**Product**
A small robot car kit for learning to program an Arduino Uno. It drives itself, follows a line, looks for obstacles and shows simple faces.

**Who needs it, and why**
- Schools, clubs and parents with learners from about ten years old.
- They want visible results from short programs, on a desk or classroom floor.

**Volume and price**
- 20,000 a year.
- A cheap product: cost matters in every part.

**Size and movement**
- At most 160 mm long, 135 mm wide and 145 mm high, in every position of its parts.
- At most 500 g, ready to run.
- Turns round on the spot inside a 180 mm circle.
- Drives at 0.1 to 0.25 m/s on flat, dry indoor floors and tables.
- Keeps driving over tape and joints 1 mm high.

**Sensing and control**
- Finds obstacles from 5 cm to 2 m away, over at least 160° across the front.
- Follows a black line 15 mm wide on white.
- Takes commands from a phone.
- Has room for one more sensor module and for a later up-and-down movement of the obstacle sensor.

**Must fit**
- Uno R3 layout: board 68.6 x 53.3 mm, 2.54 mm sockets in rows 48.26 mm apart, so that existing lessons and plug-on boards work.

**Power**
- 7.4 V rechargeable supply, 3 W average draw, 4 hours on a charge.
- Batteries come out without tools and are charged outside the robot.

**Classroom use**
- Built with hand tools; no soldering by the learner.
- A wheel held still by hand must not damage its drive.
- Reversed batteries, or a battery plug tried in the wrong socket, must do no harm.

---

**What the brief comes down to**

The robot may weigh 500 g; I plan for 430 g, or 4.2 N. With rubber on a table at a friction coefficient of 0.8, and all the weight on the drive wheels, they slip at 4.2 × 0.8 = 3.4 N. The energy needed is 3 W × 4 h = 12 Wh. Length and the turning circle are tight; there is more room in height.

**1. Wheels near the middle, a ball at each end**

With one castor at the rear, a light push down on the head could tip the robot forward. An axle right under the head, 40 mm ahead of a 120 mm body's centre, would help, but sweeps a circle of 2 × (60 + 40) = 200 mm, over the limit. I put the axle 18.5 mm ahead of centre and a ball castor 51 mm before and behind the centre. The circle is 2 × (60 + 18.5) = 157 mm.

**2. Two decks**

On one deck, the head, controller and battery holder in a row take 52 + 53 + 40 = 145 mm. As the head turns, it sweeps 44 mm ahead of its axis and about 23 mm behind, which makes that 160 mm. That leaves none of the length for the LED face, leads and clearances. Two round decks of 120 mm, 40 mm apart, put drive and battery below and electronics and head above.

Both decks are 1.6 mm FR4. Moulded decks would need two large tools; FR4 needs none, insulates, and runs on the line that makes the circuit boards. The lower deck narrows to 59 mm between the wheels. The upper one stays round, 13.5 mm above the tyres.

**3. Balls that leave the wheels their load**

If both balls touched the floor level with the tyres, a strip of tape under one could unload the wheels. The balls therefore stand 1 mm higher. The robot leans back on the rear one by 1 in 69.5, or 0.8°, and the front ball then clears the floor by 1 + 32.5/69.5 = 1.47 mm.

Each 12 mm steel ball runs on four 3 mm balls under an acetal cap, in an acetal shell.

**4. Drive**

- Slip needs 3.4 N × 21.5 mm / 2 = 0.037 N m a wheel. A 12 x 10 mm gearmotor, 210:1, gives 0.045 N m steadily, so the tyre slips before the motor is overloaded.
- At 60 rpm a 43 mm tyre runs π × 43 mm × 1/s = 0.135 m/s at 6 V, and about 0.19 m/s on full cells at 8.4 V.
- A held wheel can't slip. The driver limits each motor to 0.29 A, which gives 0.12 N m and heats a 15 ohm winding with 0.29² × 15 = 1.3 W.
- The motor lies on the lower deck under an ABS clamp. A shoulder and a lip take the gearbox's rear plate between them and so set the track. The clamp's ears stand 0.15 mm off the deck, so the screws squeeze the can through one rib.
- The hub is pressed on the D shaft. A slit lets its bore spring, and no wheel screw is drawn.

**5. One sensor that turns**

A cheap ultrasonic module hears roughly 30°, so 160° would take six. One module on a 9 g servo covers 180°.

The servo hangs shaft down. Its horn is fixed in a foot on the upper deck, and its case turns with the head. The module then sits in front of the case instead of on top. The price is a servo lead that moves.

The pan axis is vertical, so the torque only accelerates the head. About 26 g at 25 mm is 1.6 × 10⁻⁵ kg m²; 8 rad/s in 0.05 s needs 0.003 N m. The servo gives 0.04 N m steadily. Its plain plastic bearing carries the light head.

The frames round the servo have ears for a later tilt stage.

**6. Battery**

Six AA NiMH cells weigh about 160 g and would bring the robot to the 500 g limit. Two protected 18650 cells weigh 92 g and hold 7.4 V × 2.5 Ah = 18.5 Wh. Two more deck holes take an AA holder if a school insists.

The cells lift out and slide rearward between the decks. The gap from the holder's rim to the screw heads above is 19.2 mm, for an 18.6 mm cell.

**7. Mistakes with plugs**

All motor sockets are alike, so the battery has another connector family, whose plug is too wide for them. A diode across the supply, not in the model yet, is to trip the cells' protection if they are reversed. A fuse and a switch cut every drive.

**8. Face and line**

The 8 x 8 LED board stands between the decks. It is as high as the posts, has a tab in a slot of each deck, and needs no screw. Three reflective pairs 11.1 mm apart (the model has only their peg holes) lie under the lower deck; on a 15 mm line the outer two are centred 3.6 mm beyond its edges.

**How the pieces are made**

- Decks and circuit boards: FR4, drilled and routed.
- Hubs, clamps, foot and frames: ABS, injection moulded. At 20,000 to 40,000 a year the tools pay. Most walls have 0.6° draft, and openings where the mould halves meet have 3°.
- Castor shells and caps: moulded acetal, which slides well on steel.
- Tyres: natural rubber, moulded on a mandrel and stretched over the hubs.
- Bought: gearmotors, servo, ultrasonic and radio modules, LED block, battery holder, cells, brass posts, balls, screws and connectors.

**Leads**

- Motor and battery leads drop through the upper deck's left slot.
- The LED and line sensor leads use the front slot.
- The ultrasonic lead passes over the pan axis and hangs in a loop that pays out as the head turns.
- The servo's spare lead goes once round a controller post; a full pan takes 16 mm of it.

**Assembly**

1. Fill and close the castors; screw them and the line sensor under the lower deck.
2. Fit tyre to hub and press the wheel on while the motor's end can be backed up. Then solder on the motor board. These are factory steps.
3. Clamp the motors; add holder, posts and LED board.
4. Build the head on its foot and screw it to the upper deck.
5. Close the upper deck over the LED board's tab, bring up the leads, and lay the servo's and the line sensor's on the deck where the controller will cover them.
6. Fit controller, shield, plugs and radio. Slide in the cells.

For service, the leads and the shield unplug, and four screws free the upper deck.

**Check against the brief**

- Length: met, 139 mm with the head ahead and about 144 mm at its worst angle, of 160 mm.
- Width and height: met, 120 of 135 mm and 127 of 145 mm.
- Mass: met by estimate, 430 of 500 g.
- Turning circle: met, 157 of 180 mm.
- Speed: met by calculation, 0.135 to 0.19 m/s, within 0.1 to 0.25.
- 1 mm edges: met. The front ball clears 1.4 mm. The rear one, even with half the weight, needs 2.1 N × 0.66 = 1.4 N to climb 1 mm; the tyres grip with 2.1 N × 0.8 = 1.7 N.
- Obstacles: 180° of pan met; range to be tested.
- Line, face and phone link: to be tested.
- Room for additions: met, with a module seat on the upper deck and tilt ears on the head. The ultrasonic lead's loop hangs over that seat and must then be led aside.
- Uno layout: met for outline and sockets. One mounting hole is moved 0.74 mm so that a screw head clears a socket. Missed in part for plug-on boards: the motor shield covers the sockets, so another board fits only in its place. Question to the buyer: is that enough, though the robot can't drive meanwhile? If not, the shield needs sockets on top, and room for a board there, before release; that board must make do with D9 and A0 to A3, the only pins the robot leaves free.
- 4 hours: met by calculation, 18.5 Wh / 3 W = 6.2 h before losses and ageing; the 3 W is to be measured.
- Cells out without tools, for charging outside: not shown. Tolerances of holder, cells and posts must be set against the 0.6 mm to spare; if they exceed it, the posts and LED board must grow.
- Hand tools, no soldering: met; only screws, nuts, plugs and ties are left to the learner.
- Held wheel: not shown, as 0.12 N m exceeds the steady 0.045 N m. Before the test, other shunts must cut the limit to about 0.29 A × 0.045 / 0.12 = 0.11 A.
- Reversed cells: to be tested once the diode is in.
- Wrong battery socket: met for the motor sockets, by plug width, 5.8 mm against 4.7 mm. Missed on the three- to five-pole sockets, whose mouths are wider than the plug, so that it can go in and put battery voltage on 5 V parts. Before release the battery needs a thicker connector, whose plug can't touch the contacts of any other socket or pin header and has been tried on each; it will take more room on the shield. The model still has the thinner battery connector, and a shield without sockets on top.
- Cost: not costed; to be priced before release.

**Weak spots**

- A ramp or higher edge can strand the robot on its two rigid castors.
- The sensor sits 94 mm up and can miss low objects. The buyer must say which matter; they need a lower sensor.
- There are no wheel encoders, so it runs only roughly straight.
- The hub's grip depends on two small lands, to be gauged on the first mouldings and again after storage, as ABS creeps. If it fails, the hub needs a screw.
- The clamp's lip must be checked against the gearbox bought.
- The plugs on plain pin headers can be turned round. Turned, the ultrasonic one reverses its module's supply; it needs a keyed plug and header.

design.py (build123d, millimetres) builds the pieces and their assembly, and ends with product, the parts list, where each made piece names the folder of its shop programs. Its other words: bodies: what moves as one, the first standing still; joins: how the copies of a body hold; joints: a tree, each at 0 in the pose drawn; holds_by: the pair that keeps a setting, or hand, or load; stops: copies that meet at the end of a range; rolls: how it runs on the floor; cables: drawn only; order: each copy with the way it comes from, and how far; show: about six seconds of the product at work; along: threaded on before the wire is fixed; in_place: wound, tied or threaded where it sits; yearly: how many are made in a year; spec: the ratings, loads, sizes and flows of such a product; drives: what moves each axis. Part 1 of 3:

FILE: design.py
"""Two-wheel turtle robot: two round decks, two gearmotors, two ball castors, an LED face and a panning sonar head.

The front is toward -y and the robot's left toward +x; the origin lies on the floor under the decks' centre.
"""

import math

from build123d import *


SIDES = (1, -1)  # left, right
UP = (Align.CENTER, Align.CENTER, Align.MIN)
DOWN = (Align.CENTER, Align.CENTER, Align.MAX)
CUT = Mode.SUBTRACT
DRAFT = 0.6  # degrees, on moulded walls
LEAN = math.tan(math.radians(DRAFT))
SHUT_OFF = 3  # degrees, on the edges of openings where the mould's halves shut on each other
SHUT_LEAN = math.tan(math.radians(SHUT_OFF))
LEAD_IN, ROOT_R = 0.3, 0.5

# Wheels
TYRE_D, TYRE_W, TYRE_BORE = 43, 19, 29.5
TRACK = 87.5
AXLE_Y, AXLE_Z = -18.5, TYRE_D / 2
GROOVES, GROOVE_W, GROOVE_DEPTH, GROOVE_SWING = 20, 2.4, 1.4, 1.9
TYRE_CHAMBER_D = 36.4
TYRE_GRIP = 1  # the tyre's seats are this much smaller than the drum
HUB_D, HUB_W, HUB_WALL = 32, 12, 1.8
HUB_BOSS_D, HUB_TEETH, HUB_TEETH_R = 6, 12, 11.3
HUB_RIBS, HUB_RIB_H = 6, 1.5  # low, so that the boss stands free
HUB_SLIT_W, HUB_SLIT_R = 1, 9.3  # the slit through boss and face lets the bore spring
HUB_GRIP = 0.1  # two lands in the D bore, one on each side of the slit, stand this much closer than the shaft is thick, within 0.05

# N20 gearmotor, and its clamp and board
MOTOR_W, MOTOR_H, GEARBOX_L, CAN_L, END_CAP_L, REAR_BOSS_D, REAR_BOSS_L = 12, 10, 9, 15, 1.5, 5, 1.2
SHAFT_D, SHAFT_FLAT, SHAFT_L, SHAFT_ROUND_L = 3, 2.5, 10, 1
GEARBOX_PLATES = ((0, 0.8), (4.8, 0.6), (8.2, 0.8))  # depth behind the face, thickness
MOTOR_TABS, TAB_SIZE = [(s * 3.65, 0) for s in SIDES], (0.3, 1.5, 1.5)
MOTOR_FACE_X = TRACK / 2 + HUB_W / 2 - SHAFT_L
CLAMP_X, CLAMP_L, CLAMP_WALL, CLAMP_ROOF_T, CLAMP_PITCH = 23.8, 11.4, 1.6, 1.3, 18.4
CLAMP_EAR_W, CLAMP_EAR_H, CLAMP_NUT_Z = 6.8, 3.6, 2.2
CLAMP_DRAW = 0.15  # the ears stand this far off the deck, so that the screws squeeze the motor
CLAMP_RIB_W, CLAMP_RIB_H = 1, 0.3  # the roof bears on the motor by one rib along its middle, and springs
CLAMP_KEY_T, CLAMP_KEY_H, CLAMP_LIP_W, CLAMP_PLAY = 1.2, 1.2, 6, 0.1  # a shoulder and a lip take the gearbox's rear plate between them
CLAMP_LIP_SLOPE = (0.3, 2.4)  # from the middle, at tip and root: the lip clears the gears whichever flat the motor lies on
CLAMP_ROOF = MOTOR_H - CLAMP_DRAW + CLAMP_RIB_H
CLAMP_SHOULDER = MOTOR_FACE_X - GEARBOX_L - CLAMP_X - CLAMP_PLAY  # from the screws, toward the wheel
CLAMP_LIP = CLAMP_SHOULDER + GEARBOX_PLATES[2][1] + 2 * CLAMP_PLAY
CLAMP_SPAN = (-CLAMP_L / 2 - 0.3, CLAMP_LIP + CLAMP_KEY_T + 0.8)  # at its feet
MOTOR_BOARD_T, MOTOR_BOARD_W, MOTOR_BOARD_X, MOTOR_SOCKET_X = 1, 9.6, (-6, 15.4), 10.2
BOSS_HOLE, TAB_SLOT = 5.2, (0.8, 1.8)  # the board goes over the N20's rear boss and lies on its end cap, so that the tabs come through

# Decks and posts
BOARD_T = 1.6
DECK_D, WAIST, BAY_Y, BAY_FLARE = 120, 59, (-36.8, 5), 25  # the bays' front edges run out past the posts at this angle
LONG_POST, SHORT_POST, POST_AF, POST_THREAD = 40, 10, 4.7, 8
M3_HOLE, M2_HOLE, PILOT = 3.2, 2.4, 1.75  # PILOT takes a 2.2 tapping screw
SCREW_L, SCREW_HEAD_D, SCREW_HEAD_H, SUNK_HEAD_H, CLAMP_SCREW_L = 6, 5, 1.8, 1.86, 12
LOWER_TOP = AXLE_Z - MOTOR_H / 2
LOWER_Z = LOWER_TOP - BOARD_T
UPPER_Z = LOWER_TOP + LONG_POST
UPPER_TOP = UPPER_Z + BOARD_T
STAGE_Z = UPPER_TOP + SHORT_POST  # head foot and controller stand here
LONG_POSTS = [(s * x, y) for x, y in ((35, -44), (47, 27)) for s in SIDES]
CLAMP_HOLES = [(s * CLAMP_X, AXLE_Y + e * CLAMP_PITCH / 2) for s in SIDES for e in SIDES]
SENSOR_SLOTS, SENSOR_SLOT = (-37, -17, 3.5), (30.5, 7.5)  # lower deck: room for the line sensor's leads and cable
AA_HOLDER_HOLES = [(s * 21, 31) for s in SIDES]
SIDE_SLOT_AT, SIDE_SLOT = (46, 4.5), (11, 21)  # upper deck: cable ways
CABLE_SLOTS, CABLE_SLOT = (-17, 24.5), (20, 9)
SPARE_SLOTS, SPARE_SLOT = [(36.7, -27.7), (36.7, -10)], (11, 3.5)  # upper deck: seat for an add-on module
SPARE_HOLES = [(36.7, -21.5), (29.4, -33.4), (44, -33.4), (0, 53)]

# Ball castors
CASTOR_Y, CASTOR_D, CASTOR_H, CASTOR_BORE, CASTOR_MOUTH = 51, 16.5, 11.5, 12.4, 10.8
CASTOR_PITCH, CASTOR_EAR_D, CASTOR_EAR_H, CASTOR_WINDOW, CASTOR_RIM_R = 16.4, 5.2, 8, (2.7, 5), 2
BALL_D, BALL_LIFT = 12, 1  # the balls stand clear of the tyres' plane, so that the wheels keep their load over an edge of 1.4
SMALL_BALL_D = 3  # four support balls behind each
CAP_D, CAP_T = 13, 1
CAP_FLAT = 0.6  # on its rim, so that the stub of the gate stays clear of the shell
CAP_RING_D, CAP_RING_H, CAP_RING_WALL = 7.3, 1.5, (1.1, 0.55)  # wall at root and tip; it keeps the support balls in their windows
BALL_Z = BALL_D / 2 + BALL_LIFT
SMALL_BALL_RISE = LOWER_Z - CAP_T - SMALL_BALL_D / 2 - BALL_Z
SMALL_BALL_R = math.sqrt(((BALL_D + SMALL_BALL_D) / 2) ** 2 - SMALL_BALL_RISE**2)
CASTOR_HOLES = [(s * CASTOR_PITCH / 2, e * CASTOR_Y) for e in (-1, 1) for s in SIDES]

# Battery holder for two 18650 cells
HOLDER_Y, HOLDER_L, HOLDER_W, HOLDER_H, HOLDER_WALL, HOLDER_FLOOR = 28.5, 76, 40, 19, 1.5, 2.4
CELL_D, CELL_L, CELL_PITCH, CELL_BAY = 18.6, 69, 19, 18.9  # protected 18650 cells
HOLDER_SCREW_Z = HOLDER_FLOOR - 0.5  # the heads lie clear of the cells
CELL_Z = HOLDER_FLOOR + CELL_D / 2
CONTACT_PLATE = 0.4
CELL_PLUS_X = HOLDER_L / 2 - HOLDER_WALL - 1  # face of the plus contact
CELL_SPRING_L = 2 * CELL_PLUS_X - CELL_L + 0.5  # as the cell holds it, from 10 free
CELL_SPRING_R, CELL_SPRING_TURNS, CELL_SPRING_WIRE = (5.1, 2.7), 3, 0.7  # its turns nest, so that it takes cells from 65 to 70 long
CELLS = [(-CELL_PITCH / 2, -1), (CELL_PITCH / 2, 1)]  # y, and the way its plus pole points
HOLDER_HOLES = [(0, HOLDER_Y + y) for y, _ in CELLS]

# Head foot; heights from its underside
PAN_Y, PAN_RANGE = -40, 90
FOOT_SIZE, FOOT_T, FOOT_Y, FOOT_PITCH = (33, 37), 2.7, 4, (27, 31)
COLLAR_D, COLLAR_WALL, COLLAR_TOP = 20.6, 1.3, 11.2
HORN_SEAT_Z, HORN_POCKET, FOOT_RECESS_D, FOOT_RECESS_H = 3.9, 1.2, 14.6, 2.1
FOOT_HOLES = [(s * FOOT_PITCH[0] / 2, FOOT_Y + e * FOOT_PITCH[1] / 2) for e in (-1, 1) for s in SIDES]
HEAD_POSTS = [(x, PAN_Y + y) for x, y in FOOT_HOLES]

# 9 g servo and its trimmed cross horn; heights from the ears' underside
SERVO_L, SERVO_W, SERVO_EARS, SERVO_EAR_T, SERVO_EAR_PITCH = 22.8, 12.2, 32.3, 2.5, 27.8
SERVO_UP, SERVO_DOWN, SERVO_END, SERVO_COLLAR_D, SERVO_COLLAR_H = 6.8, 15.9, 6.1, 11.6, 4
SPLINE_D, SPLINE_H, SPLINE_TEETH = 4.8, 3, 21
SERVO_LEAD_Z = -13.4
SERVO_MID = SERVO_END - SERVO_L / 2
HORN_SPAN, HORN_ARM, HORN_T, HORN_HUB_D, HORN_WEB, HORN_SCREW_R = 16, 4, 1.5, 7.2, 1.2, 5.4
HORN_SCREW_D, HORN_SCREW_L = 1.4, 4  # they only keep the horn down; its pocket carries the torque
SERVO_Z = STAGE_Z + HORN_SEAT_Z + HORN_WEB + SPLINE_H + SERVO_COLLAR_H + SERVO_UP

# Head frames; x from their mating face, y from the pan axis, z from their underside
FRAME_L, FRAME_BLOCK_W, FRAME_BLOCK_H, FRAME_WALL, FRAME_FLOOR = 36, 10.7, 10.7, 1.6, 1.7
FRAME_DRAW = 0.15  # each stands this far off the middle, so that the screws squeeze the servo
PLATE_X, PLATE_T, LEDGE_Z = 13.3, 2.5, (7.2, 11)
EAR_AT, EAR_R, FRAME_SHOULDER, FRAME_TAIL_Z = (-28.5, 26.5), 5.2, (-13.2, 29.6), 9.9
FRAME_WINDOW = [(-17.8, 12.9), (-0.2, 12.9), (-12.8, 22.3), (-17.8, 22.3)]
FRAME_SCREW_PITCH, FRAME_SCREW_Z, FRAME_SCREW_SEAT, FRAME_RIB_PITCH = 29.6, 6.6, 7, 15
TILT_POCKET_END, TILT_BOSS_H, TILT_HOLE, TILT_SCREWS = -15.2, 2, 7, (-21, -16.7)
FRAME_FRONT, FRAME_REAR = SERVO_MID - FRAME_L / 2, SERVO_MID + FRAME_L / 2
FRAME_SCREWS = [(SERVO_MID + e * FRAME_SCREW_PITCH / 2, FRAME_SCREW_Z) for e in SIDES]
FRAME_Z = SERVO_Z - SERVO_EAR_T - FRAME_FLOOR

# HC-SR04 ultrasonic module and its ties
SONAR_SIZE, SONAR_Z, SONAR_CHIP_H = (45, 20), 94, 1.75
CAN_D, CAN_H, CAN_PITCH, CAN_MOUTH = 16, 12.4, 26, 12.6
SONAR_PIN_Y, SONAR_PIN_BACK = 8.3, 3.9
SONAR_Y = PAN_Y + FRAME_FRONT - SONAR_CHIP_H  # the back of its board
TIE_W, TIE_T, TIE_HEAD = 2.5, 0.9, (4.4, 4.4, 3.6)

# 8 x 8 LED matrix
MATRIX_Y, MATRIX_TAB, MATRIX_SIZE, MATRIX_H = -47, (8, 1.5), 32, 7.4
MATRIX_PLAY, MATRIX_LEAD_IN = 0.2, 0.8  # of its tabs, in the decks' slots
DOTS, DOT_D, DOT_PITCH, MATRIX_ROWS = 8, 3, 4, 24
MATRIX_HEADER_Y = -7.5

# Line sensor; y from its screws
LINE_Y, LINE_W, LINE_SPAN, LINE_PITCH, LINE_SOCKET_Y = -24.8, 34, (-16.5, 24.5), 20, 19.3
LINE_PAIRS, PAIR_PEGS = [(k * 11.1, -12.2) for k in (-1, 0, 1)], [(0, s * 1.9) for s in SIDES]  # three TCRT5000
LINE_HOLES = [(s * LINE_PITCH / 2, LINE_Y) for s in SIDES]

# 2.54 mm headers, sockets and wire housings; JST PH 2.0 sockets and plugs
PITCH, PIN, PIN_L, PIN_TAIL, PIN_HOLE, SOCKET_H, HOUSING_H = 2.54, 0.64, 6, 3, 1, 8.5, 14
CONTACT = PIN - 0.04  # a socket's contact is sprung onto its pin
STRIP_FOOT = 2.54  # a surface-mounted strip's feet reach this far from its row, to the left and right in turn
PH_PITCH, PH_H, PH_FRONT, PH_BACK, PH_DEPTH, PH_WIRE_Z, PH_FLANGE = 2, 5.5, -4.4, 1.6, 5, 2.9, 1.8
CLIK_W, CLIK_H, CLIK_FRONT, CLIK_BACK, CLIK_MOUTH = 8, 6.3, -5.15, 1.8, 5.8
JUMPER_W, JUMPER_BODY_H, JUMPER_H = 5, 6.4, 13.7
WIRE_D, POWER_WIRE_D = 1.2, 1.4

# Arduino Uno R3 outline, holes and headers, in the board's own coordinates
UNO_CORNER = (32, 45)
UNO_OUTLINE = [(0, 0), (66.04, 0), (66.04, 2.54), (68.58, 5.08), (68.58, 37.85), (66.04, 40.39), (66.04, 51.82), (64.52, 53.34), (0, 53.34)]
UNO_HOLES = [(13.97, 2.54), (66.04, 7.62), (66.04, 35.56), (14.5, 50.8)]  # the last is 0.74 off the standard, so that a screw head clears the socket
UNO_STRIPS = {"high": (10, (30.226, 50.8)), "low": (8, (54.61, 50.8)), "power": (8, (36.83, 2.54)), "analog": (6, (57.15, 2.54))}
UNO_POSTS = [(UNO_CORNER[0] - u, UNO_CORNER[1] - v) for u, v in UNO_HOLES]
USB_AT, JACK_AT, RESET_AT, ICSP_AT = (7.7, 38.1, 180), (10.1, 7.7, -90), (5.5, 49.6, 0), (64.9, 27.94, 0)  # x, y, angle
USB_PINS, USB_LUGS = [(x, y) for x in (-1, 1) for y in (-1.25, 1.25)], [(3.71, s * 6.02) for s in SIDES]
JACK_PINS = [(0, 0), (0, -6), (4.7, -3)]

# Motor shield, in the same coordinates
SHIELD_Z = STAGE_Z + BOARD_T + SOCKET_H + PITCH
SHIELD_BRIM = 1  # it stands out this far over each long edge of the controller, for the feet of its strips
SHIELD_OUTLINE = [(u, v + SHIELD_BRIM * way) for (u, v), way in zip(UNO_OUTLINE, (-1, -1, 0, 0, 0, 0, 1, 1, 1))]
POWER_SOCKETS = [(5.2, 48.1 - 9.3 * k, -90) for k in range(4)]  # for motors
BATTERY_SOCKET = (POWER_SOCKETS[0][0] + PH_FRONT - CLIK_FRONT, 10.8, -90)  # its mouth lies in line with theirs
SONAR_SOCKET, SPARE_SOCKETS, LINE_SOCKET = (26.8, 48.1, 180), [(39.2, 48.1, 180), (50.5, 48.1, 180)], (45, 5.2, 0)
JUMPER_BLOCKS = [(16.7, 41.7 - 6.6 * k, 0) for k in range(4)]
RED_JUMPER_ROWS = (1, -1, 1, 1)  # in each block: 1 in front, -1 behind
RADIO_SOCKET, SERVO_HEADER, MATRIX_HEADER = (59.5, 33.2, 90), (60.8, 18.5, 0), (60.4, 11.6, 0)
SWITCH_AT, RECEIVER_AT = (23, 5.3, 0), (4.5, 3.3, 0)
SWITCH_SIZE, SWITCH_LEVER, SWITCH_TRAVEL, SWITCH_PINS = (12.7, 6.7, 6.8), 3.8, 4, [(x, 6) for x in (-4.7, 0, 4.7)]
RADIO_W, RADIO_H, RADIO_Y, RADIO_T = 16.4, 36.5, 4, 1.2


def on(x, y, angle=0, z=BOARD_T):
    """Where a part stands on a board."""
    return Pos(x, y, z) * Rot(0, 0, angle)


def under(x, y):
    """Where a part hangs under a board."""
    return Pos(x, y, 0) * Rot(180, 0, 0)


def grid(columns, rows=1, pitch=PITCH):
    """Pin centres about the middle of a connector."""
    return [((i - (columns - 1) / 2) * pitch, (j - (rows - 1) / 2) * pitch) for j in range(rows) for i in range(columns)]


def spots(at, pins):
    """Where a part's pins meet its board."""
    return [tuple((on(*at) * Pos(x, y)).position)[:2] for x, y in pins]


def brick(x, y, z, mode=Mode.ADD):
    """A box between two limits on each axis."""
    with Locations((sum(x) / 2, sum(y) / 2, sum(z) / 2)):
        Box(abs(x[1] - x[0]), abs(y[1] - y[0]), abs(z[1] - z[0]), mode=mode)


def across(width):
    return -width / 2, width / 2


def pilot_hole(depth):
    """A cored hole for a 2.2 tapping screw, downward from the current places."""
    Cone(PILOT / 2 - depth / 2 * LEAN, PILOT / 2 + depth / 2 * LEAN, depth, align=DOWN, mode=CUT)
    Cone(PILOT / 2, PILOT / 2 + 0.2, LEAD_IN, align=DOWN, mode=CUT)


def teeth(tip_d, depth, count, phase=0):
    """The corners of a fine gear or spline."""
    return [Vector(tip_d / 2 - depth * (k % 2), 0).rotate(Axis.Z, phase + 180 * k / count) for k in range(2 * count)]


# ---------------------------------------------------------------- decks


def matrix_slot():
    with Locations((0, MATRIX_Y)):
        RectangleRounded(MATRIX_TAB[0] + 1, BOARD_T + MATRIX_PLAY, 0.5, mode=CUT)


def make_lower_deck():
    with BuildPart() as deck:
        with BuildSketch() as plan:
            Circle(DECK_D / 2)
            with BuildSketch(mode=CUT):  # wheel bays
                Polygon((WAIST / 2, BAY_Y[0]), Vector(WAIST / 2, BAY_Y[0]) + Vector(WAIST, 0).rotate(Axis.Z, -BAY_FLARE), (DECK_D, BAY_Y[1]), (WAIST / 2, BAY_Y[1]), align=None)
                mirror(about=Plane.YZ)
            fillet(plan.vertices().filter_by_position(Axis.Y, BAY_Y[0] - 0.1, BAY_Y[1] + 0.1), 2)
            fillet(plan.vertices().group_by(Axis.Y)[0], 0.5)
            with Locations(*[(0, y) for y in SENSOR_SLOTS]):
                RectangleRounded(*SENSOR_SLOT, 1, mode=CUT)
            matrix_slot()
        extrude(amount=BOARD_T)
        with Locations(*LONG_POSTS, *LINE_HOLES, *HOLDER_HOLES, *AA_HOLDER_HOLES):
            Hole(M3_HOLE / 2)
        with Locations(*CLAMP_HOLES, *CASTOR_HOLES):
            Hole(M2_HOLE / 2)
    return deck.part


def make_upper_deck():
    with BuildPart() as deck:
        with BuildSketch():
            Circle(DECK_D / 2)
            with Locations(*[(s * SIDE_SLOT_AT[0], SIDE_SLOT_AT[1]) for s in SIDES]):
                RectangleRounded(*SIDE_SLOT, 2.5, mode=CUT)
            with Locations(*[(0, y) for y in CABLE_SLOTS]):
                RectangleRounded(*CABLE_SLOT, 2, mode=CUT)
            with Locations(*SPARE_SLOTS):
                SlotOverall(*SPARE_SLOT, mode=CUT)
            matrix_slot()
        extrude(amount=BOARD_T)
        with Locations(*LONG_POSTS, *HEAD_POSTS, *UNO_POSTS, *SPARE_HOLES):
            Hole(M3_HOLE / 2)
    return deck.part


# ---------------------------------------------------------------- wheels and motor clamps


def d_bore():
    """For the N20's D shaft, 3 -0.05, with its flat toward -y. The flat drives; the lands spread the slit and keep the wheel on."""
    with BuildSketch() as section:
        Circle(SHAFT_D / 2)
        with Locations((0, SHAFT_D / 2 - SHAFT_FLAT)):
            Rectangle(SHAFT_D - HUB_GRIP, SHAFT_D, align=(Align.CENTER, Align.MIN), mode=Mode.INTERSECT)
    return section.sketch


def hub_outside():
    """The drum and its dished face, still solid."""
    r, face, dish = HUB_D / 2, HUB_W / 2, 0.4
    with BuildPart() as drum:
        with BuildSketch(Plane.XZ) as half:
            Polygon((0, -face), (r, -face), (r - HUB_W * LEAN, face), (12.8, face), (12, face - dish), (4.4, face - dish), (3.8, face), (0, face), align=None)
            fillet(half.vertices().group_by(Axis.Y)[-1].sort_by(Axis.X)[-1], 0.8)
        revolve(axis=Axis.Z)
    return drum.part


def make_wheel_hub():
    floor = HUB_W / 2 - HUB_WALL - 0.2
    boss_end = HUB_W / 2 - SHAFT_L + SHAFT_ROUND_L  # stops on the end of the shaft's flat
    inside_r = HUB_D / 2 - HUB_WALL
    with BuildPart() as hub:
        add(hub_outside())
        with BuildSketch(Plane.XY.offset(-HUB_W / 2)):
            Circle(inside_r)
        extrude(amount=floor + HUB_W / 2, taper=DRAFT, mode=CUT)
        fillet(hub.edges().filter_by_position(Axis.Z, floor - 0.01, floor + 0.01), ROOT_R)
        with BuildSketch(Plane.XY.offset(floor)):
            with PolarLocations((HUB_TEETH_R + inside_r + 0.5) / 2, HUB_TEETH):
                Rectangle(inside_r + 0.5 - HUB_TEETH_R, 1.4)
        extrude(amount=-floor - HUB_W / 2, taper=DRAFT)
        with BuildSketch(Plane.XY.offset(floor)):
            with PolarLocations(HUB_TEETH_R / 2 + 1.5, HUB_RIBS):
                Rectangle(HUB_TEETH_R - 1, 1.1)
        extrude(amount=-HUB_RIB_H, taper=DRAFT)
        with BuildSketch(Plane.XY.offset(floor)):
            Circle(HUB_BOSS_D / 2)
        extrude(amount=boss_end - floor, taper=DRAFT)
        extrude(d_bore(), amount=HUB_W, both=True, mode=CUT)
        chamfer(hub.faces().filter_by(Plane.XY).filter_by_position(Axis.Z, boss_end - 0.01, boss_end + 0.01)[0].inner_wires()[0].edges(), LEAD_IN)
        with BuildSketch(Plane.XY.offset(HUB_W / 2)):
            with Locations((0, HUB_SLIT_R / 2)):
                SlotOverall(HUB_SLIT_R, HUB_SLIT_W, rotation=90)
        extrude(amount=boss_end - HUB_W / 2, taper=-DRAFT, mode=CUT)
    return hub.part


def tyre_inside():
    """The room in the tyre: its bore, a seat behind each lip, and the air chamber."""
    seat, lip = (HUB_D - TYRE_GRIP) / 2, HUB_W / 2
    with BuildPart() as room:
        with BuildSketch(Plane.XZ):
            with BuildLine():
                Polyline((0, TYRE_W / 2), (TYRE_BORE / 2, TYRE_W / 2), (TYRE_BORE / 2, lip), (seat, lip), (seat, lip - 1.6), (16.9, lip - 2))
                TangentArc((TYRE_CHAMBER_D / 2, 0), (16.9, lip - 2), tangent=(0, 1))
                mirror(about=Plane.XZ)
                Line((0, TYRE_W / 2), (0, -TYRE_W / 2))
            make_face()
        revolve(axis=Axis.Z)
    return room.part


def tyre_outside():
    """The crowned tyre with its S-shaped grooves, still solid."""
    r, side = TYRE_D / 2, TYRE_W / 2
    with BuildPart() as carcass:  # the floor of the grooves, with a tie bar in the middle
        with BuildSketch(Plane.XZ):
            with BuildLine():
                Polyline((0, side + 2), (18, side + 2), (18, 7.8), (19.1, 6), (r - GROOVE_DEPTH, 0.7), (r - 0.4, 0.4), (r - 0.4, 0))
                mirror(about=Plane.XZ)
                Line((0, side + 2), (0, -side - 2))
            make_face()
        revolve(axis=Axis.Z)
    with BuildPart() as groove:
        with BuildSketch(Plane.YZ.offset(17)):
            with BuildLine():
                for edge in across(GROOVE_W):
                    for s in SIDES:
                        ThreePointArc((edge, 0), (edge - s * GROOVE_SWING, s * 6), (edge - s * 0.6 * GROOVE_SWING, s * (side + 0.5)))
                for s in SIDES:
                    Line(*[(edge - s * 0.6 * GROOVE_SWING, s * (side + 0.5)) for edge in across(GROOVE_W)])
            make_face()
        extrude(amount=r - 16, dir=(1, 0, 0))
        add(carcass.part, mode=CUT)
    with BuildPart() as tyre:
        with BuildSketch(Plane.XZ) as half:
            with BuildLine():
                ThreePointArc((r - 2.1, side), (r, 0), (r - 2.1, -side))
                Polyline((r - 2.1, -side), (0, -side), (0, side), (r - 2.1, side))
            make_face()
            fillet(half.vertices().group_by(Axis.X)[-1], 3)
        revolve(axis=Axis.Z)
        with PolarLocations(0, GROOVES, start_angle=180 / GROOVES):
            add(groove.part, mode=CUT)
    return tyre.part


def make_tyre():
    with BuildPart() as tyre:
        add(tyre_outside())
        add(tyre_inside(), mode=CUT)
    return tyre.part


def clamp_outside():
    """The clamp's saddle, ears and nut pockets, still solid; the wheel lies toward +x."""
    (inner, outer), high = CLAMP_SPAN, CLAMP_ROOF + CLAMP_ROOF_T
    with BuildPart() as clamp:
        with BuildSketch():
            Rectangle(2 * CLAMP_L, MOTOR_W + 2 * CLAMP_WALL)
        extrude(amount=high, taper=DRAFT)
        with BuildSketch(Plane.XZ):  # the ends, where the channel opens
            Polygon((inner, 0), (outer, 0), (outer - high * SHUT_LEAN, high), (inner + high * SHUT_LEAN, high), align=None)
        extrude(amount=MOTOR_W, both=True, mode=Mode.INTERSECT)
        fillet(clamp.edges().group_by(Axis.Z)[-1].filter_by(Axis.X), 1.6)
        with BuildSketch():
            SlotCenterToCenter(CLAMP_PITCH, CLAMP_EAR_W, rotation=90)
        extrude(amount=CLAMP_EAR_H, taper=DRAFT)
        fillet([edge for edge in clamp.edges(Select.NEW) if edge.center().Z > 0.1], ROOT_R)
        with BuildSketch(Plane.XY.offset(CLAMP_NUT_Z)):
            with GridLocations(0, CLAMP_PITCH, 1, 2):
                RegularPolygon(2.1, 6, major_radius=False)  # for an ISO 4032 M2 nut
        extrude(amount=MOTOR_H, taper=-DRAFT, mode=CUT)
        with GridLocations(0, CLAMP_PITCH, 1, 2):
            Hole(M2_HOLE / 2)
    return clamp.part


def make_motor_clamp():
    foot, roof, axle = MOTOR_W / 2 + MOTOR_H * LEAN, MOTOR_W / 2, MOTOR_H / 2 - CLAMP_DRAW
    with BuildPart() as clamp:
        add(clamp_outside())
        with BuildSketch(Plane.YZ) as channel:  # for the N20's 12 x 10 can
            Polygon((-foot, 0), (foot, 0), (roof, CLAMP_ROOF), (-roof, CLAMP_ROOF), align=None)
            fillet(channel.vertices().group_by(Axis.Y)[-1], 0.9)
        extrude(amount=CLAMP_L, both=True, mode=CUT)
        chamfer([edge for edge in clamp.edges().group_by(Axis.Z)[0] if abs(abs(edge.center().Y) - foot) < 0.01], LEAD_IN)
        with BuildSketch(Plane.YZ.offset(CLAMP_SHOULDER)):  # shoulder: fills the corners beside the round can, and stops the plate as the wheel is pushed on
            with Locations((0, axle + 1.5)):
                Rectangle(MOTOR_W + CLAMP_WALL, CLAMP_ROOF - axle - 1, align=(Align.CENTER, Align.MIN))
            with Locations((0, axle)):
                Circle(MOTOR_W / 2 + CLAMP_PLAY, mode=CUT)
        extrude(amount=-CLAMP_KEY_T)
        with BuildSketch(Plane.XY.offset(CLAMP_ROOF)):  # lip: reaches in between the plates, clear of the gears
            with Locations((CLAMP_LIP + CLAMP_KEY_T / 2, 0)):
                Rectangle(CLAMP_KEY_T, CLAMP_LIP_W)
        extrude(amount=-CLAMP_KEY_H, taper=DRAFT)
        with BuildSketch(Plane.YZ.offset(CLAMP_LIP)):  # its slope, over the gears' pin
            (tip, root), low = CLAMP_LIP_SLOPE, CLAMP_ROOF - CLAMP_KEY_H
            Polygon((tip, low), (CLAMP_LIP_W / 2, low), (CLAMP_LIP_W / 2, CLAMP_ROOF), (root, CLAMP_ROOF), align=None)
        extrude(amount=CLAMP_KEY_T, mode=CUT)
        with BuildSketch(Plane.XY.offset(CLAMP_ROOF)):  # rib: presses the can onto the deck
            Rectangle(CLAMP_L - 1, CLAMP_RIB_W)
        extrude(amount=-CLAMP_RIB_H, taper=30)
    return clamp.part


# ---------------------------------------------------------------- castors


def castor_outside():
    """The castor's barrel and ears, still solid; the face on the deck lies at z = 0."""
    with BuildPart() as shell:
        with BuildSketch():
            Circle(CASTOR_D / 2)
        extrude(amount=-CASTOR_H, taper=DRAFT)
        fillet(shell.edges().sort_by(Axis.Z)[0], CASTOR_RIM_R)
        with BuildSketch():
            SlotCenterToCenter(CASTOR_PITCH, CASTOR_EAR_D)
        extrude(amount=-CASTOR_EAR_H, taper=DRAFT)
        fillet([edge for edge in shell.edges(Select.NEW) if -CASTOR_EAR_H + 1 < edge.center().Z < -1], ROOT_R)
    return shell.part


def castor_windows():
    """Four windows, whose edges space the support balls."""
    width, depth = CASTOR_WINDOW
    with BuildPart() as windows:
        with BuildSketch():
            with PolarLocations(CASTOR_BORE / 2 + 1, 4, start_angle=45):
                Rectangle(5, width)
        extrude(amount=-depth, taper=SHUT_OFF)
    return windows.part


def make_castor_shell():
    bore, seat = CASTOR_BORE / 2, CAP_D / 2 + 0.1  # the deck keeps the cap in its seat
    lip = CASTOR_H - 2.2
    with BuildPart() as shell:
        add(castor_outside())
        with BuildSketch(Plane.XZ):  # seat of the cap, bore, and the lip that keeps the ball in
            Polygon((0, 0), (seat + 0.2, 0), (seat, -LEAD_IN), (seat, -CAP_T), (bore, -CAP_T), (bore - (lip - CAP_T) * LEAN, -lip),
                    (CASTOR_MOUTH / 2, 0.4 - CASTOR_H), (CASTOR_MOUTH / 2, -CASTOR_H), (0, -CASTOR_H), align=None)
        revolve(axis=Axis.Z, mode=CUT)
        add(castor_windows(), mode=CUT)
        with GridLocations(CASTOR_PITCH, 0, 2, 1):
            pilot_hole(CASTOR_EAR_H)
    return shell.part


def make_castor_cap():
    r, (root, tip) = CAP_RING_D / 2, CAP_RING_WALL
    with BuildPart() as cap:
        Cylinder(CAP_D / 2, CAP_T, align=DOWN)
        chamfer(cap.edges().sort_by(Axis.Z)[0], 0.15)
        split(bisect_by=Plane.YZ.offset(CAP_D / 2 - CAP_FLAT), keep=Keep.BOTTOM)
        with BuildSketch(Plane.XZ):
            Polygon((r - root, -CAP_T), (r - tip, -CAP_T - CAP_RING_H), (r, -CAP_T - CAP_RING_H), (r + CAP_RING_H * LEAN, -CAP_T), align=None)
        revolve(axis=Axis.Z)
    return cap.part


# ---------------------------------------------------------------- head foot and frames


def horn_outline(play=0.0, end_play=0.0):
    with BuildSketch() as cross:
        Circle(HORN_HUB_D / 2 + play)
        for angle in (0, 90):
            RectangleRounded(HORN_SPAN + 2 * end_play, HORN_ARM + 2 * play, 1, rotation=angle)
    return cross.sketch


def foot_recess():
    """The room under the horn's seat, for the heads of its screws."""
    with BuildPart() as recess:
        Cone(FOOT_RECESS_D / 2 + 0.6, FOOT_RECESS_D / 2, FOOT_RECESS_H, align=UP)
    return recess.part


def make_head_foot():
    floor = HORN_SEAT_Z + HORN_POCKET
    with BuildPart() as foot:
        with BuildSketch():
            with Locations((0, FOOT_Y)):
                RectangleRounded(*FOOT_SIZE, 2.5)
        extrude(amount=FOOT_T, taper=1)
        fillet(foot.edges().group_by(Axis.Z)[-1], 0.3)
        with BuildSketch(Plane.XY.offset(FOOT_T)):
            Circle(COLLAR_D / 2)
        extrude(amount=COLLAR_TOP - FOOT_T, taper=DRAFT)
        with BuildSketch(Plane.XY.offset(floor)):
            Circle(COLLAR_D / 2 - COLLAR_WALL)
        extrude(amount=COLLAR_TOP, taper=-DRAFT, mode=CUT)
        fillet([edge for edge in foot.edges().filter_by(GeomType.CIRCLE) if edge.is_closed and edge.center().Z < floor + 0.1], ROOT_R)
        extrude(Pos(0, 0, HORN_SEAT_Z) * horn_outline(0.1, 0.3), amount=HORN_POCKET, mode=CUT)  # keys the horn
        add(foot_recess(), mode=CUT)
        Hole(2.4)  # lets the centre screw and its driver through
        with PolarLocations(HORN_SCREW_R, 4):
            Hole(HORN_SCREW_D / 2 + 0.1)
        with Locations(*FOOT_HOLES):
            Hole(M3_HOLE / 2)
    return foot.part


def frame_clearing():
    """The room between the side plates, above the left frame's block."""
    rise = PLATE_X / 2 * SHUT_LEAN
    with BuildPart() as room:
        with BuildSketch(Plane.XZ) as section:
            Polygon((0, FRAME_BLOCK_H - rise), (PLATE_X, FRAME_BLOCK_H + rise), (PLATE_X, 2 * FRAME_L), (0, 2 * FRAME_L), align=None)
            fillet(section.vertices().sort_by_distance((PLATE_X, FRAME_BLOCK_H))[0], ROOT_R)
        extrude(amount=2 * FRAME_L, both=True)
    return room.part


def frame_outside():
    """What both frames share, on the left side and still solid: block, ledge, ribs, side plate and ear."""
    (ear_y, ear_z), outer = EAR_AT, PLATE_X + PLATE_T
    with BuildPart() as frame:
        with BuildSketch(Plane.YZ) as outline:
            with BuildLine():
                top = Vector(EAR_AT) + Vector(0, EAR_R).rotate(Axis.Z, -8)
                Polyline((ear_y, ear_z - EAR_R), (FRAME_FRONT, ear_z - EAR_R), (FRAME_FRONT, 0), (FRAME_REAR, 0), (FRAME_REAR, FRAME_TAIL_Z), FRAME_SHOULDER, top)
                ThreePointArc(top, (ear_y - EAR_R, ear_z), (ear_y, ear_z - EAR_R))
            make_face()
            fillet(outline.vertices().group_by(Axis.Y)[0] + outline.vertices().filter_by_position(Axis.X, FRAME_FRONT - 0.1, FRAME_FRONT + 0.1).sort_by(Axis.Y)[-1:], 1.5)
            fillet(outline.vertices().sort_by_distance(FRAME_SHOULDER)[0], 4)
        extrude(amount=outer, dir=(1, 0, 0), taper=DRAFT)
        add(frame_clearing(), mode=CUT)
        with BuildSketch(Plane.XZ):  # under the ledge
            Polygon((FRAME_BLOCK_W, -1), (outer + 1, -1), (outer + 1, LEDGE_Z[1]), (outer, LEDGE_Z[1]), (FRAME_BLOCK_W, LEDGE_Z[0]), align=None)
        extrude(amount=2 * FRAME_L, both=True, mode=CUT)
        with BuildSketch(*[Plane.XZ.offset(y - SERVO_MID) for y in across(FRAME_RIB_PITCH)]):
            Polygon((FRAME_BLOCK_W - 0.5, 4.3), (FRAME_BLOCK_W + 2.6, LEDGE_Z[0] + 2.4), (FRAME_BLOCK_W - 0.5, LEDGE_Z[0] + 2.4), align=None)
        extrude(amount=0.55, both=True)
        with BuildSketch(Plane.YZ.offset(PLATE_X)) as window:
            Polygon(*FRAME_WINDOW, align=None)
            fillet(window.vertices(), 1)
        extrude(amount=PLATE_T, taper=-3, mode=CUT)
    return frame.part


def servo_way():
    """The opening through the left frame's block for half of the servo's case, which its narrow end locates."""
    with BuildPart() as way:
        with BuildSketch(Plane.YZ):
            with Locations((SERVO_MID, FRAME_BLOCK_H / 2)):
                Rectangle(SERVO_L + 1, FRAME_BLOCK_H + 2)
        extrude(amount=SERVO_W / 2 - FRAME_DRAW, taper=SHUT_OFF)
    return way.part


def servo_seat():
    """The room in the left frame for half of the 9 g servo and its ears, and the coring behind it."""
    with BuildPart() as seat:
        add(servo_way())
        with BuildSketch(Plane.YZ):
            with Locations((SERVO_MID, FRAME_FLOOR + SERVO_EAR_T / 2)):
                Rectangle(SERVO_EARS + 0.6, SERVO_EAR_T + 0.4)
        extrude(amount=SERVO_W / 2 + 0.2, taper=DRAFT)
        with BuildSketch(Plane.YZ):
            with Locations((SERVO_MID, FRAME_FLOOR + 0.1)):
                Rectangle(SERVO_L - 0.4, FRAME_BLOCK_H - FRAME_FLOOR - FRAME_WALL, align=(Align.CENTER, Align.MIN))
                Rectangle(SERVO_EARS, 1.5, align=(Align.CENTER, Align.MIN))
        extrude(amount=FRAME_BLOCK_W - FRAME_WALL, taper=DRAFT)
    return seat.part


def left_frame_outside():
    outer = PLATE_X + PLATE_T
    with BuildPart() as frame:
        add(frame_outside())
        with Locations(Plane.YZ.offset(outer) * Pos(*EAR_AT)):  # pivot for a tilt stage
            Cone(3.6, 3.3, 0.5, align=UP)
            Cone(2.4, 2.3, 2.4, align=UP)
        fillet(frame.edges().sort_by(Axis.X)[-1], 0.6)
        with Locations(*[Plane.YZ.offset(FRAME_SCREW_SEAT) * Pos(*at) for at in FRAME_SCREWS]):
            Cone(2.2, 2.2 + outer * LEAN, outer, align=UP, mode=CUT)  # for the screws' heads
    return frame.part


def make_left_frame():
    with BuildPart() as frame:
        add(left_frame_outside())
        add(servo_seat(), mode=CUT)
        with Locations(Plane.YZ.offset(PLATE_X) * Pos(*EAR_AT)):
            Cone(1.3, 1.1, PLATE_T + 1, align=UP, mode=CUT)  # cores the pivot
        with Locations(*[Plane.YZ * Pos(*at) for at in FRAME_SCREWS]):
            Cone(M2_HOLE / 2 + FRAME_SCREW_SEAT * LEAN, M2_HOLE / 2, FRAME_SCREW_SEAT, align=UP, mode=CUT)
    return frame.part


def tilt_horn_outline(less):
    """The outline of the boss on the right ear, made smaller by a rim."""
    big, small, length = EAR_R - 0.4 - less, 3 - less, TILT_POCKET_END - EAR_AT[0]
    normal = Vector(0, 1).rotate(Axis.Z, -math.degrees(math.asin((big - small) / length)))
    a, b = [(Vector(centre, 0) + normal * r) for centre, r in ((0, big), (length, small))]
    with BuildSketch() as outline:
        with BuildLine():
            ThreePointArc(a, (-big, 0), (a.X, -a.Y))
            ThreePointArc(b, (length + small, 0), (b.X, -b.Y))
            for s in SIDES:
                Line((a.X, s * a.Y), (b.X, s * b.Y))
        make_face()
    return outline.sketch


def right_frame_outside():
    ear = Plane.YZ.offset(PLATE_X + PLATE_T) * Pos(*EAR_AT)
    with BuildPart() as frame:
        add(frame_outside())
        extrude(ear * tilt_horn_outline(0), amount=TILT_BOSS_H, dir=(1, 0, 0), taper=1)  # seat for a tilt servo's horn
        extrude(ear * Pos(0, 0, 0.2) * tilt_horn_outline(1), amount=TILT_BOSS_H, dir=(1, 0, 0), taper=-1, mode=CUT)
        with Locations(Plane.YZ.offset(PLATE_X) * Pos(*EAR_AT)):
            Cone(TILT_HOLE / 2, TILT_HOLE / 2 + 0.1, 2 * PLATE_T, align=UP, mode=CUT)
        with Locations(*[Plane.YZ.offset(PLATE_X) * Pos(y, EAR_AT[1]) for y in TILT_SCREWS]):
            Cone(0.9, 1, 2 * PLATE_T, align=UP, mode=CUT)
        mirror(about=Plane.YZ, mode=Mode.REPLACE)
    return frame.part


def make_right_frame():
    with BuildPart() as frame:
        add(right_frame_outside())
        add(mirror(servo_seat(), about=Plane.YZ, mode=Mode.PRIVATE), mode=CUT)
        with Locations(*[Plane.YZ * Pos(*at) for at in FRAME_SCREWS]):
            pilot_hole(FRAME_BLOCK_W - 1.2)
    return frame.part


# ---------------------------------------------------------------- circuit boards, bare


def drill(points, diameter):
    with Locations(*points):
        Hole(diameter / 2)


def uno_blank(outline):
    with BuildPart() as board:
        with BuildSketch() as plan:
            Polygon(*outline, align=None)
            fillet(plan.vertices(), 0.8)
        extrude(amount=BOARD_T)
        drill(UNO_HOLES, M3_HOLE)
    return board.part


def make_controller_board():
    with BuildPart() as board:
        add(uno_blank(UNO_OUTLINE))
        drill([p for poles, at in UNO_STRIPS.values() for p in spots(at, grid(poles))] + spots(ICSP_AT, grid(2, 3)), PIN_HOLE)
        drill(spots(USB_AT, USB_PINS), 0.92)
        drill(spots(USB_AT, USB_LUGS), 2.33)
        drill(spots(JACK_AT, JACK_PINS), 1.6)
    return board.part


def make_shield_board():
    with BuildPart() as board:
        add(uno_blank(SHIELD_OUTLINE))
        drill([p for at in JUMPER_BLOCKS for p in spots(at, grid(2, 2))], PIN_HOLE)
        drill(spots(RADIO_SOCKET, grid(4)) + spots(SERVO_HEADER, grid(3, 4)) + spots(MATRIX_HEADER, grid(4)), PIN_HOLE)
        drill(spots(SWITCH_AT, SWITCH_PINS), 1.3)
    return board.part


def matrix_pins():
    return [(x, s * MATRIX_ROWS / 2) for s in (-1, 1) for x, _ in grid(DOTS)]


def make_matrix_board():
    """As high as the posts, so that the decks' screws close on its shoulders."""
    with BuildPart() as board:
        with BuildSketch() as plan:
            Rectangle(MATRIX_SIZE, LONG_POST)
            fillet(plan.vertices(), 0.5)
            with BuildSketch() as tabs:  # one for each deck's slot
                Rectangle(MATRIX_TAB[0], LONG_POST + 2 * MATRIX_TAB[1])
                chamfer(tabs.vertices(), MATRIX_LEAD_IN)
            fillet([at for at in plan.vertices() if abs(at.X) < MATRIX_TAB[0] and abs(abs(at.Y) - LONG_POST / 2) < 0.1], 0.5)
        extrude(amount=BOARD_T)
        drill(matrix_pins(), 0.8)
        drill(spots((0, MATRIX_HEADER_Y), grid(4)), PIN_HOLE)
    return board.part


def make_line_sensor_board():
    with BuildPart() as board:
        with BuildSketch():
            with Locations((0, sum(LINE_SPAN) / 2)):
                RectangleRounded(LINE_W, LINE_SPAN[1] - LINE_SPAN[0], 1.5)
        extrude(amount=BOARD_T)
        drill(grid(2, pitch=LINE_PITCH), M3_HOLE)
        drill([p for at in LINE_PAIRS for p in spots(at, PAIR_PEGS)], 2.5)
    return board.part


def make_motor_board():
    with BuildPart() as board:
        with BuildSketch():
            with Locations((sum(MOTOR_BOARD_X) / 2, 0)):
                RectangleRounded(MOTOR_BOARD_X[1] - MOTOR_BOARD_X[0], MOTOR_BOARD_W, 1)
        extrude(amount=MOTOR_BOARD_T)
        Hole(BOSS_HOLE / 2)
        with BuildSketch():
            with Locations(*MOTOR_TABS):
                SlotOverall(TAB_SLOT[1], TAB_SLOT[0], rotation=90)
        extrude(amount=MOTOR_BOARD_T, mode=CUT)
    return board.part


# ---------------------------------------------------------------- bought: gearmotor and servo

GEAR_PINS = ((3.1, 2.3), (-3.1, -2.3))


def can_section():
    with BuildSketch() as section:
        Circle(MOTOR_W / 2)
        Rectangle(MOTOR_W + 1, MOTOR_H, mode=Mode.INTERSECT)
    return section.sketch


def make_motor_gearbox():
    with BuildPart() as box:
        for depth, thick in GEARBOX_PLATES:
            with BuildSketch(Plane.XY.offset(-depth)):
                RectangleRounded(MOTOR_W, MOTOR_H, 0.8)
            extrude(amount=-thick)
        with Locations((4.4, -3.4), (-4.4, 3.4)):
            Cylinder(1.2, GEARBOX_L, align=DOWN)  # spacer posts
        Cylinder(2, 0.6, align=UP)  # output bush
        Cylinder(SHAFT_D / 2 + 0.03, 2 * sum(GEARBOX_PLATES[1]), mode=CUT)
        with GridLocations(9, 0, 2, 1):
            Cylinder(0.8, 2, mode=CUT)  # M1.6 face holes, unused
        with Locations(*GEAR_PINS):
            Cylinder(0.9, GEARBOX_PLATES[2][0], align=DOWN, mode=CUT)
    return box.part


def make_motor_gears():
    with BuildPart() as gears:  # compound gears on two pins, and the motor's pinion
        with Locations(*GEAR_PINS):
            Cylinder(0.9, GEARBOX_PLATES[2][0], align=DOWN)
        for at, z, tip_d, count in ((GEAR_PINS[0], -3.5, 4.6, 35), (GEAR_PINS[0], -5.7, 5.2, 32), (GEAR_PINS[1], -3.5, 4.6, 34), (GEAR_PINS[1], -7, 5.2, 25), ((0, 0), -6.9, 2.4, 12)):
            with BuildSketch(Plane.XY.offset(z)):
                with Locations(at):
                    Polygon(*teeth(tip_d, 0.3, count), align=None)
            extrude(amount=-1.1)
    return gears.part


def make_motor_can():
    with BuildPart() as can:
        extrude(Pos(0, 0, -GEARBOX_L) * can_section(), amount=END_CAP_L - CAN_L)
        with BuildSketch(*[Plane.XZ.offset(y) for y in across(MOTOR_H)]):  # dents that keep the magnets apart
            with Locations(*[(x, -GEARBOX_L - 6.5) for x in across(3.8)]):
                SlotOverall(5, 0.8, rotation=90)
        extrude(amount=0.2, both=True, mode=CUT)
    return can.part


def make_motor_end_cap():
    end = -GEARBOX_L - CAN_L
    with BuildPart() as cap:
        extrude(Pos(0, 0, end) * can_section(), amount=END_CAP_L)
        with Locations((0, 0, end)):
            Cylinder(REAR_BOSS_D / 2, REAR_BOSS_L, align=DOWN)
            with Locations(*MOTOR_TABS):
                Box(*TAB_SIZE, align=DOWN)
    return cap.part


def make_motor_shaft():
    inside = sum(GEARBOX_PLATES[1])
    with BuildPart() as shaft:
        with Locations((0, 0, SHAFT_L)):
            Cylinder(SHAFT_D / 2, inside + SHAFT_L, align=DOWN)
        chamfer(shaft.edges().sort_by(Axis.Z)[-1], 0.2)
        brick(across(SHAFT_D), (-SHAFT_D, SHAFT_D / 2 - SHAFT_FLAT), (SHAFT_ROUND_L, SHAFT_L), CUT)
        with BuildSketch(Plane.XY.offset(-0.9)):
            Polygon(*teeth(5.8, 0.3, 38), align=None)  # the last gear
        extrude(amount=-2.4)
    return shaft.part

def make_servo_case():
    top = SERVO_UP + SERVO_COLLAR_H
    with BuildPart() as case:
        with BuildSketch(Plane.XY.offset(-SERVO_DOWN)):
            with Locations((SERVO_MID, 0)):
                RectangleRounded(SERVO_L, SERVO_W, 0.6)
        extrude(amount=SERVO_DOWN + SERVO_UP)
        with BuildSketch(Plane.XY.offset(-11.5), Plane.XY.offset(3.5)):  # seams of lid and floor
            with Locations((SERVO_MID, 0)):
                Rectangle(SERVO_L + 1, SERVO_W + 1)
                RectangleRounded(SERVO_L - 0.4, SERVO_W - 0.4, 0.4, mode=CUT)
        extrude(amount=0.2, mode=CUT)
        with BuildSketch():
            with Locations((SERVO_MID, 0)):
                RectangleRounded(SERVO_EARS, SERVO_W, 1)
                with GridLocations(SERVO_EAR_PITCH, 0, 2, 1):
                    Circle(1, mode=CUT)
        extrude(amount=SERVO_EAR_T)
        with BuildSketch(Plane.XY.offset(SERVO_UP)):
            Circle(SERVO_COLLAR_D / 2)
            with Locations((-SERVO_COLLAR_D / 2, 0)):
                Circle(2.8)  # over the gears' steel pin
        extrude(amount=SERVO_COLLAR_H)
        with Locations((0, 0, top)):
            Cylinder(SPLINE_D / 2 + 0.05, SERVO_COLLAR_H, align=DOWN, mode=CUT)
        with Locations(*[(SERVO_MID + s * 9.4, s * 4.1, -SERVO_DOWN) for s in SIDES]):
            Cylinder(1.2, 0.6, align=UP, mode=CUT)  # case screws
        with Locations((SERVO_END, 0, SERVO_LEAD_Z)):
            Box(2, 4, 1.6, mode=CUT)  # where the lead comes out
    return case.part


def make_servo_output():
    top = SERVO_UP + SERVO_COLLAR_H + SPLINE_H
    with BuildPart() as output:
        with Locations((0, 0, SERVO_UP)):
            Cylinder(SPLINE_D / 2, SERVO_COLLAR_H + 0.4, align=UP)
        with BuildSketch(Plane.XY.offset(top)):
            Polygon(*teeth(SPLINE_D, 0.3, SPLINE_TEETH), align=None)
        extrude(amount=-SPLINE_H)
        with Locations((0, 0, top)):
            Cylinder(1, 5, align=DOWN, mode=CUT)  # M2
    return output.part


def make_servo_horn():
    """In the servo's attitude: the face that lies in the foot is at z = 0, the hub below it."""
    with BuildPart() as horn:
        extrude(horn_outline(), amount=-HORN_T)
        Cylinder(HORN_HUB_D / 2, HORN_WEB + SPLINE_H - 0.5, align=DOWN)
        with BuildSketch(Plane.XY.offset(-HORN_WEB)):
            Polygon(*teeth(SPLINE_D, 0.3, SPLINE_TEETH), align=None)
        extrude(amount=-SPLINE_H, mode=CUT)
        Hole(1.1)
        with PolarLocations(HORN_SCREW_R, 4):
            Hole(0.55)
    return horn.part


# ---------------------------------------------------------------- bought: ultrasonic module, matrix, radio


def make_sonar_board():
    with BuildPart() as board:
        with BuildSketch():
            RectangleRounded(*SONAR_SIZE, 0.4)
            with GridLocations(SONAR_SIZE[0] - 4, SONAR_SIZE[1] - 3.4, 2, 2):
                Circle(0.9, mode=CUT)
        extrude(amount=BOARD_T)
        drill(spots((0, SONAR_PIN_Y), grid(4)), PIN_HOLE)
    return board.part


def make_sonar_can():
    with BuildPart() as can:
        Cylinder(CAN_D / 2, CAN_H, align=UP)
        fillet(can.edges().sort_by(Axis.Z)[-1], 0.6)
        with Locations((0, 0, CAN_H)):
            Cylinder(CAN_MOUTH / 2, 7, align=DOWN, mode=CUT)
        with Locations((0, 0, CAN_H - 7)):
            Cone(1, 3.6, 3, align=UP)  # the radiating cone
    return can.part


def make_sonar_mesh():
    with BuildPart() as mesh:
        with BuildSketch(Plane.XY.offset(CAN_H - 0.7)):
            Circle(CAN_MOUTH / 2)
            with Locations(*[at for at in grid(13, 13, 0.9) if math.hypot(*at) < CAN_MOUTH / 2 - 0.6]):
                Rectangle(0.5, 0.5, mode=CUT)
        extrude(amount=0.2)
        with BuildSketch(Plane.XY.offset(CAN_H - 0.7)):
            Circle(CAN_MOUTH / 2)
            Circle(CAN_MOUTH / 2 - 0.15, mode=CUT)
        extrude(amount=-6.3)
    return mesh.part


def make_sonar_crystal():
    with BuildPart() as crystal:
        with BuildSketch():
            SlotOverall(10.8, 4.4)
        extrude(amount=0.5)
        with BuildSketch():
            SlotOverall(10, 3.7)
        extrude(amount=3.4)
        fillet(crystal.edges().group_by(Axis.Z)[-1], 0.4)
    return crystal.part


def make_sonar_chips():
    with BuildPart() as chips:  # on the board's back, with the header's bar
        with Locations((-13.5, -3.5), (0, -3.5), (13.5, -3.5), (-14, 4), (14, 4)):
            Box(8.7, 3.9, SONAR_CHIP_H, align=DOWN)
        with Locations((0, SONAR_PIN_Y)):
            Box(4 * PITCH, PITCH, PITCH, align=DOWN)
            with Locations(*grid(4)):
                Box(PIN, PIN, PITCH, align=DOWN, mode=CUT)
    return chips.part


def make_sonar_pins():
    with BuildPart() as pins:
        for x, _ in grid(4):
            wide = (x - PIN / 2, x + PIN / 2)
            brick(wide, (SONAR_PIN_Y - PIN / 2, SONAR_PIN_Y + PIN / 2), (-SONAR_PIN_BACK, BOARD_T))
            brick(wide, (SONAR_PIN_Y - PIN / 2, SONAR_PIN_Y + PITCH / 2 + PIN_L), (-SONAR_PIN_BACK - PIN / 2, -SONAR_PIN_BACK + PIN / 2))
            with Locations((x, SONAR_PIN_Y, BOARD_T)):
                Cone(0.9, 0.3, 1.2, align=UP)  # solder
    return pins.part


def cable_tie(side):
    """Drawn shut round the sonar's board and one frame's front post; in the frames' coordinates."""
    half = TIE_T / 2
    front, back = FRAME_FRONT - SONAR_CHIP_H - BOARD_T - half, FRAME_FRONT - SONAR_CHIP_H + half
    top, bottom = SONAR_Z - FRAME_Z + SONAR_SIZE[1] / 2 + half, SONAR_Z - FRAME_Z - SONAR_SIZE[1] / 2 - half
    post, outer, sill = FRAME_WINDOW[0][0] + TIE_W / 2 + 0.1, PLATE_X + PLATE_T + half, FRAME_WINDOW[0][1] + 1.2
    way = [  # its middle, and the way its width lies in degrees from x
        ((6.6, front, top), 0), ((6.1, front, top - 3.4), 0), ((3.6, front, top - 8), 0), ((3.6, front, top - 11.5), 0),
        ((4.9, front - 0.9, top - 14.4), 80), ((6.7, front - 0.9, top - 17), 80), ((8.4, front, bottom), 0),
        ((8.8, FRAME_FRONT, -half), 0), ((9.6, post - 1.5, -half), -50), ((FRAME_BLOCK_W + half, post, -half), -90),
        ((outer, post, LEDGE_Z[1] - 0.3), -90), ((outer, post, sill), -90), ((PLATE_X - half, post, sill + 0.6), -90),
        ((9, post - 2, top - 3.5), -135), ((6.6, back + 1, top), -180), ((6.6, back - 0.6, top), -180)]
    points = [Vector(at) for at, _ in way]
    with BuildPart() as tie:
        for k, (at, angle) in enumerate(way):
            heading = sum(((b - a).normalized() for a, b in zip(points[max(k - 1, 0):k + 1], points[max(k - 1, 0) + 1:k + 2])), Vector()).normalized()
            width = Vector(1, 0).rotate(Axis.Z, angle)
            with BuildSketch(Plane(at, x_dir=width - heading * width.dot(heading), z_dir=heading)):
                Rectangle(TIE_W, TIE_T)
        loft(ruled=True)
        with Locations((7.4, front + 1.3, top - half)):
            Box(*TIE_HEAD, align=UP)
            Box(TIE_W, TIE_T, TIE_HEAD[2] + 1, align=UP)  # the cut tail
        if side < 0:
            mirror(about=Plane.YZ, mode=Mode.REPLACE)
    return tie.part


def make_left_tie():
    return cable_tie(1)


def make_right_tie():
    return cable_tie(-1)


def make_matrix_block():
    with BuildPart() as block:
        Box(MATRIX_SIZE, MATRIX_SIZE, MATRIX_H - 0.2, align=UP)
        Box(MATRIX_SIZE, MATRIX_SIZE - 5, 0.8, align=UP, mode=CUT)  # between its feet
        Box(MATRIX_SIZE - 2, MATRIX_SIZE - 2, 1.8, align=UP, mode=CUT)
        brick((-MATRIX_SIZE / 2, 1 - MATRIX_SIZE / 2), across(1.6), (0.2, 0.8))  # marks the side of pin 1
        with GridLocations(DOT_PITCH, DOT_PITCH, DOTS, DOTS):
            with Locations((0, 0, MATRIX_H)):
                Cylinder(DOT_D / 2, 1, align=DOWN)
        with Locations(*[(x, y, -PIN_TAIL) for x, y in matrix_pins()]):
            Cylinder(0.25, PIN_TAIL + 2, align=UP)
    return block.part


def make_matrix_face():
    with BuildPart() as face:
        with BuildSketch(Plane.XY.offset(MATRIX_H)):
            Rectangle(MATRIX_SIZE, MATRIX_SIZE)
            with GridLocations(DOT_PITCH, DOT_PITCH, DOTS, DOTS):
                Circle(DOT_D / 2, mode=CUT)
        extrude(amount=-0.2)
    return face.part


def make_radio_board():
    with BuildPart() as board:  # the origin is the top of its socket
        brick(across(RADIO_W), (RADIO_Y, RADIO_Y + RADIO_T), (-0.5, RADIO_H))
    return board.part


def make_radio_core():
    with BuildPart() as core:
        brick(across(13), (RADIO_Y - 0.8, RADIO_Y), (RADIO_H - 27, RADIO_H))
        with Locations(*[Plane.XZ.offset(-RADIO_Y) * Pos(x, RADIO_H - 17 + z) for x in across(13) for z, _ in grid(13, pitch=1.5)]):
            Cylinder(0.4, 0.8, align=UP, mode=CUT)  # half holes, by which it is soldered down
    return core.part


def make_radio_screen():
    with BuildPart() as screen:
        brick(across(11.5), (RADIO_Y - 2.6, RADIO_Y - 0.8), (RADIO_H - 25.5, RADIO_H - 8.5))
        fillet(screen.edges().filter_by(Axis.Y), 0.5)
    return screen.part


def make_radio_sleeve():
    """Shrunk on: it stands out over the screen, and lies close above and below it."""
    rows = [(4, 1.2), (RADIO_H - 28, 1.2), (RADIO_H - 25.5, 2.6), (RADIO_H - 8.5, 2.6), (RADIO_H - 6, 1.2), (RADIO_H - 2.5, 1.2)]  # height, and rise from the board
    with BuildPart() as sleeve:
        for wall, mode in ((0.2, Mode.ADD), (0, CUT)):
            half, back = RADIO_W / 2 + wall, RADIO_Y + RADIO_T + wall
            for z, rise in rows:
                with BuildSketch(Plane.XY.offset(z)):
                    Polygon((half, back), (-half, back), (-half, RADIO_Y - wall), (-6.5 - wall / 2, RADIO_Y - rise - wall), (6.5 + wall / 2, RADIO_Y - rise - wall), (half, RADIO_Y - wall), align=None)
            loft(ruled=True, mode=mode)
    return sleeve.part


def make_radio_bar():
    with BuildPart() as bar:
        brick(across(6 * PITCH), (RADIO_Y - PITCH, RADIO_Y), (0.2, 0.2 + PITCH))
    return bar.part


def make_radio_pins():
    with BuildPart() as pins:
        for x, _ in grid(6):
            brick((x - PIN / 2, x + PIN / 2), (0, RADIO_Y - PITCH), (1.5 - PIN, 1.5))
            brick((x - PIN / 2, x + PIN / 2), across(PIN), (-PIN_L - 0.2, 1.5))
    return pins.part


# ---------------------------------------------------------------- bought: connectors and switches


def header_bar(columns, rows=1):
    with BuildPart() as bar:
        with BuildSketch():
            with Locations(*grid(columns, rows)):
                Polygon(*[(x * s, y * s) for s in SIDES for x, y in ((1.27, -0.9), (1.27, 0.9), (0.9, 1.27), (-0.9, 1.27))], align=None)
                Rectangle(CONTACT, CONTACT, mode=CUT)
        extrude(amount=PITCH)
    return bar.part


def header_pins(columns, rows=1, tail=PIN_TAIL):
    with BuildPart() as pins:
        with Locations(*[(x, y, -tail) for x, y in grid(columns, rows)]):
            Box(PIN, PIN, tail + PITCH + PIN_L, align=UP)
    return pins.part


def make_header(columns, rows=1):
    with BuildPart() as header:
        add(header_bar(columns, rows))
        add(header_pins(columns, rows))
    return header.part


def make_strip(poles):
    """A surface-mounted pin header, for the standard staggered lands."""
    with BuildPart() as strip:
        add(header_bar(poles))
        add(header_pins(poles, tail=0))
        for k, (x, _) in enumerate(grid(poles)):
            brick((x - PIN / 2, x + PIN / 2), (0, -STRIP_FOOT * SIDES[k % 2]), (0, PIN))
    return strip.part
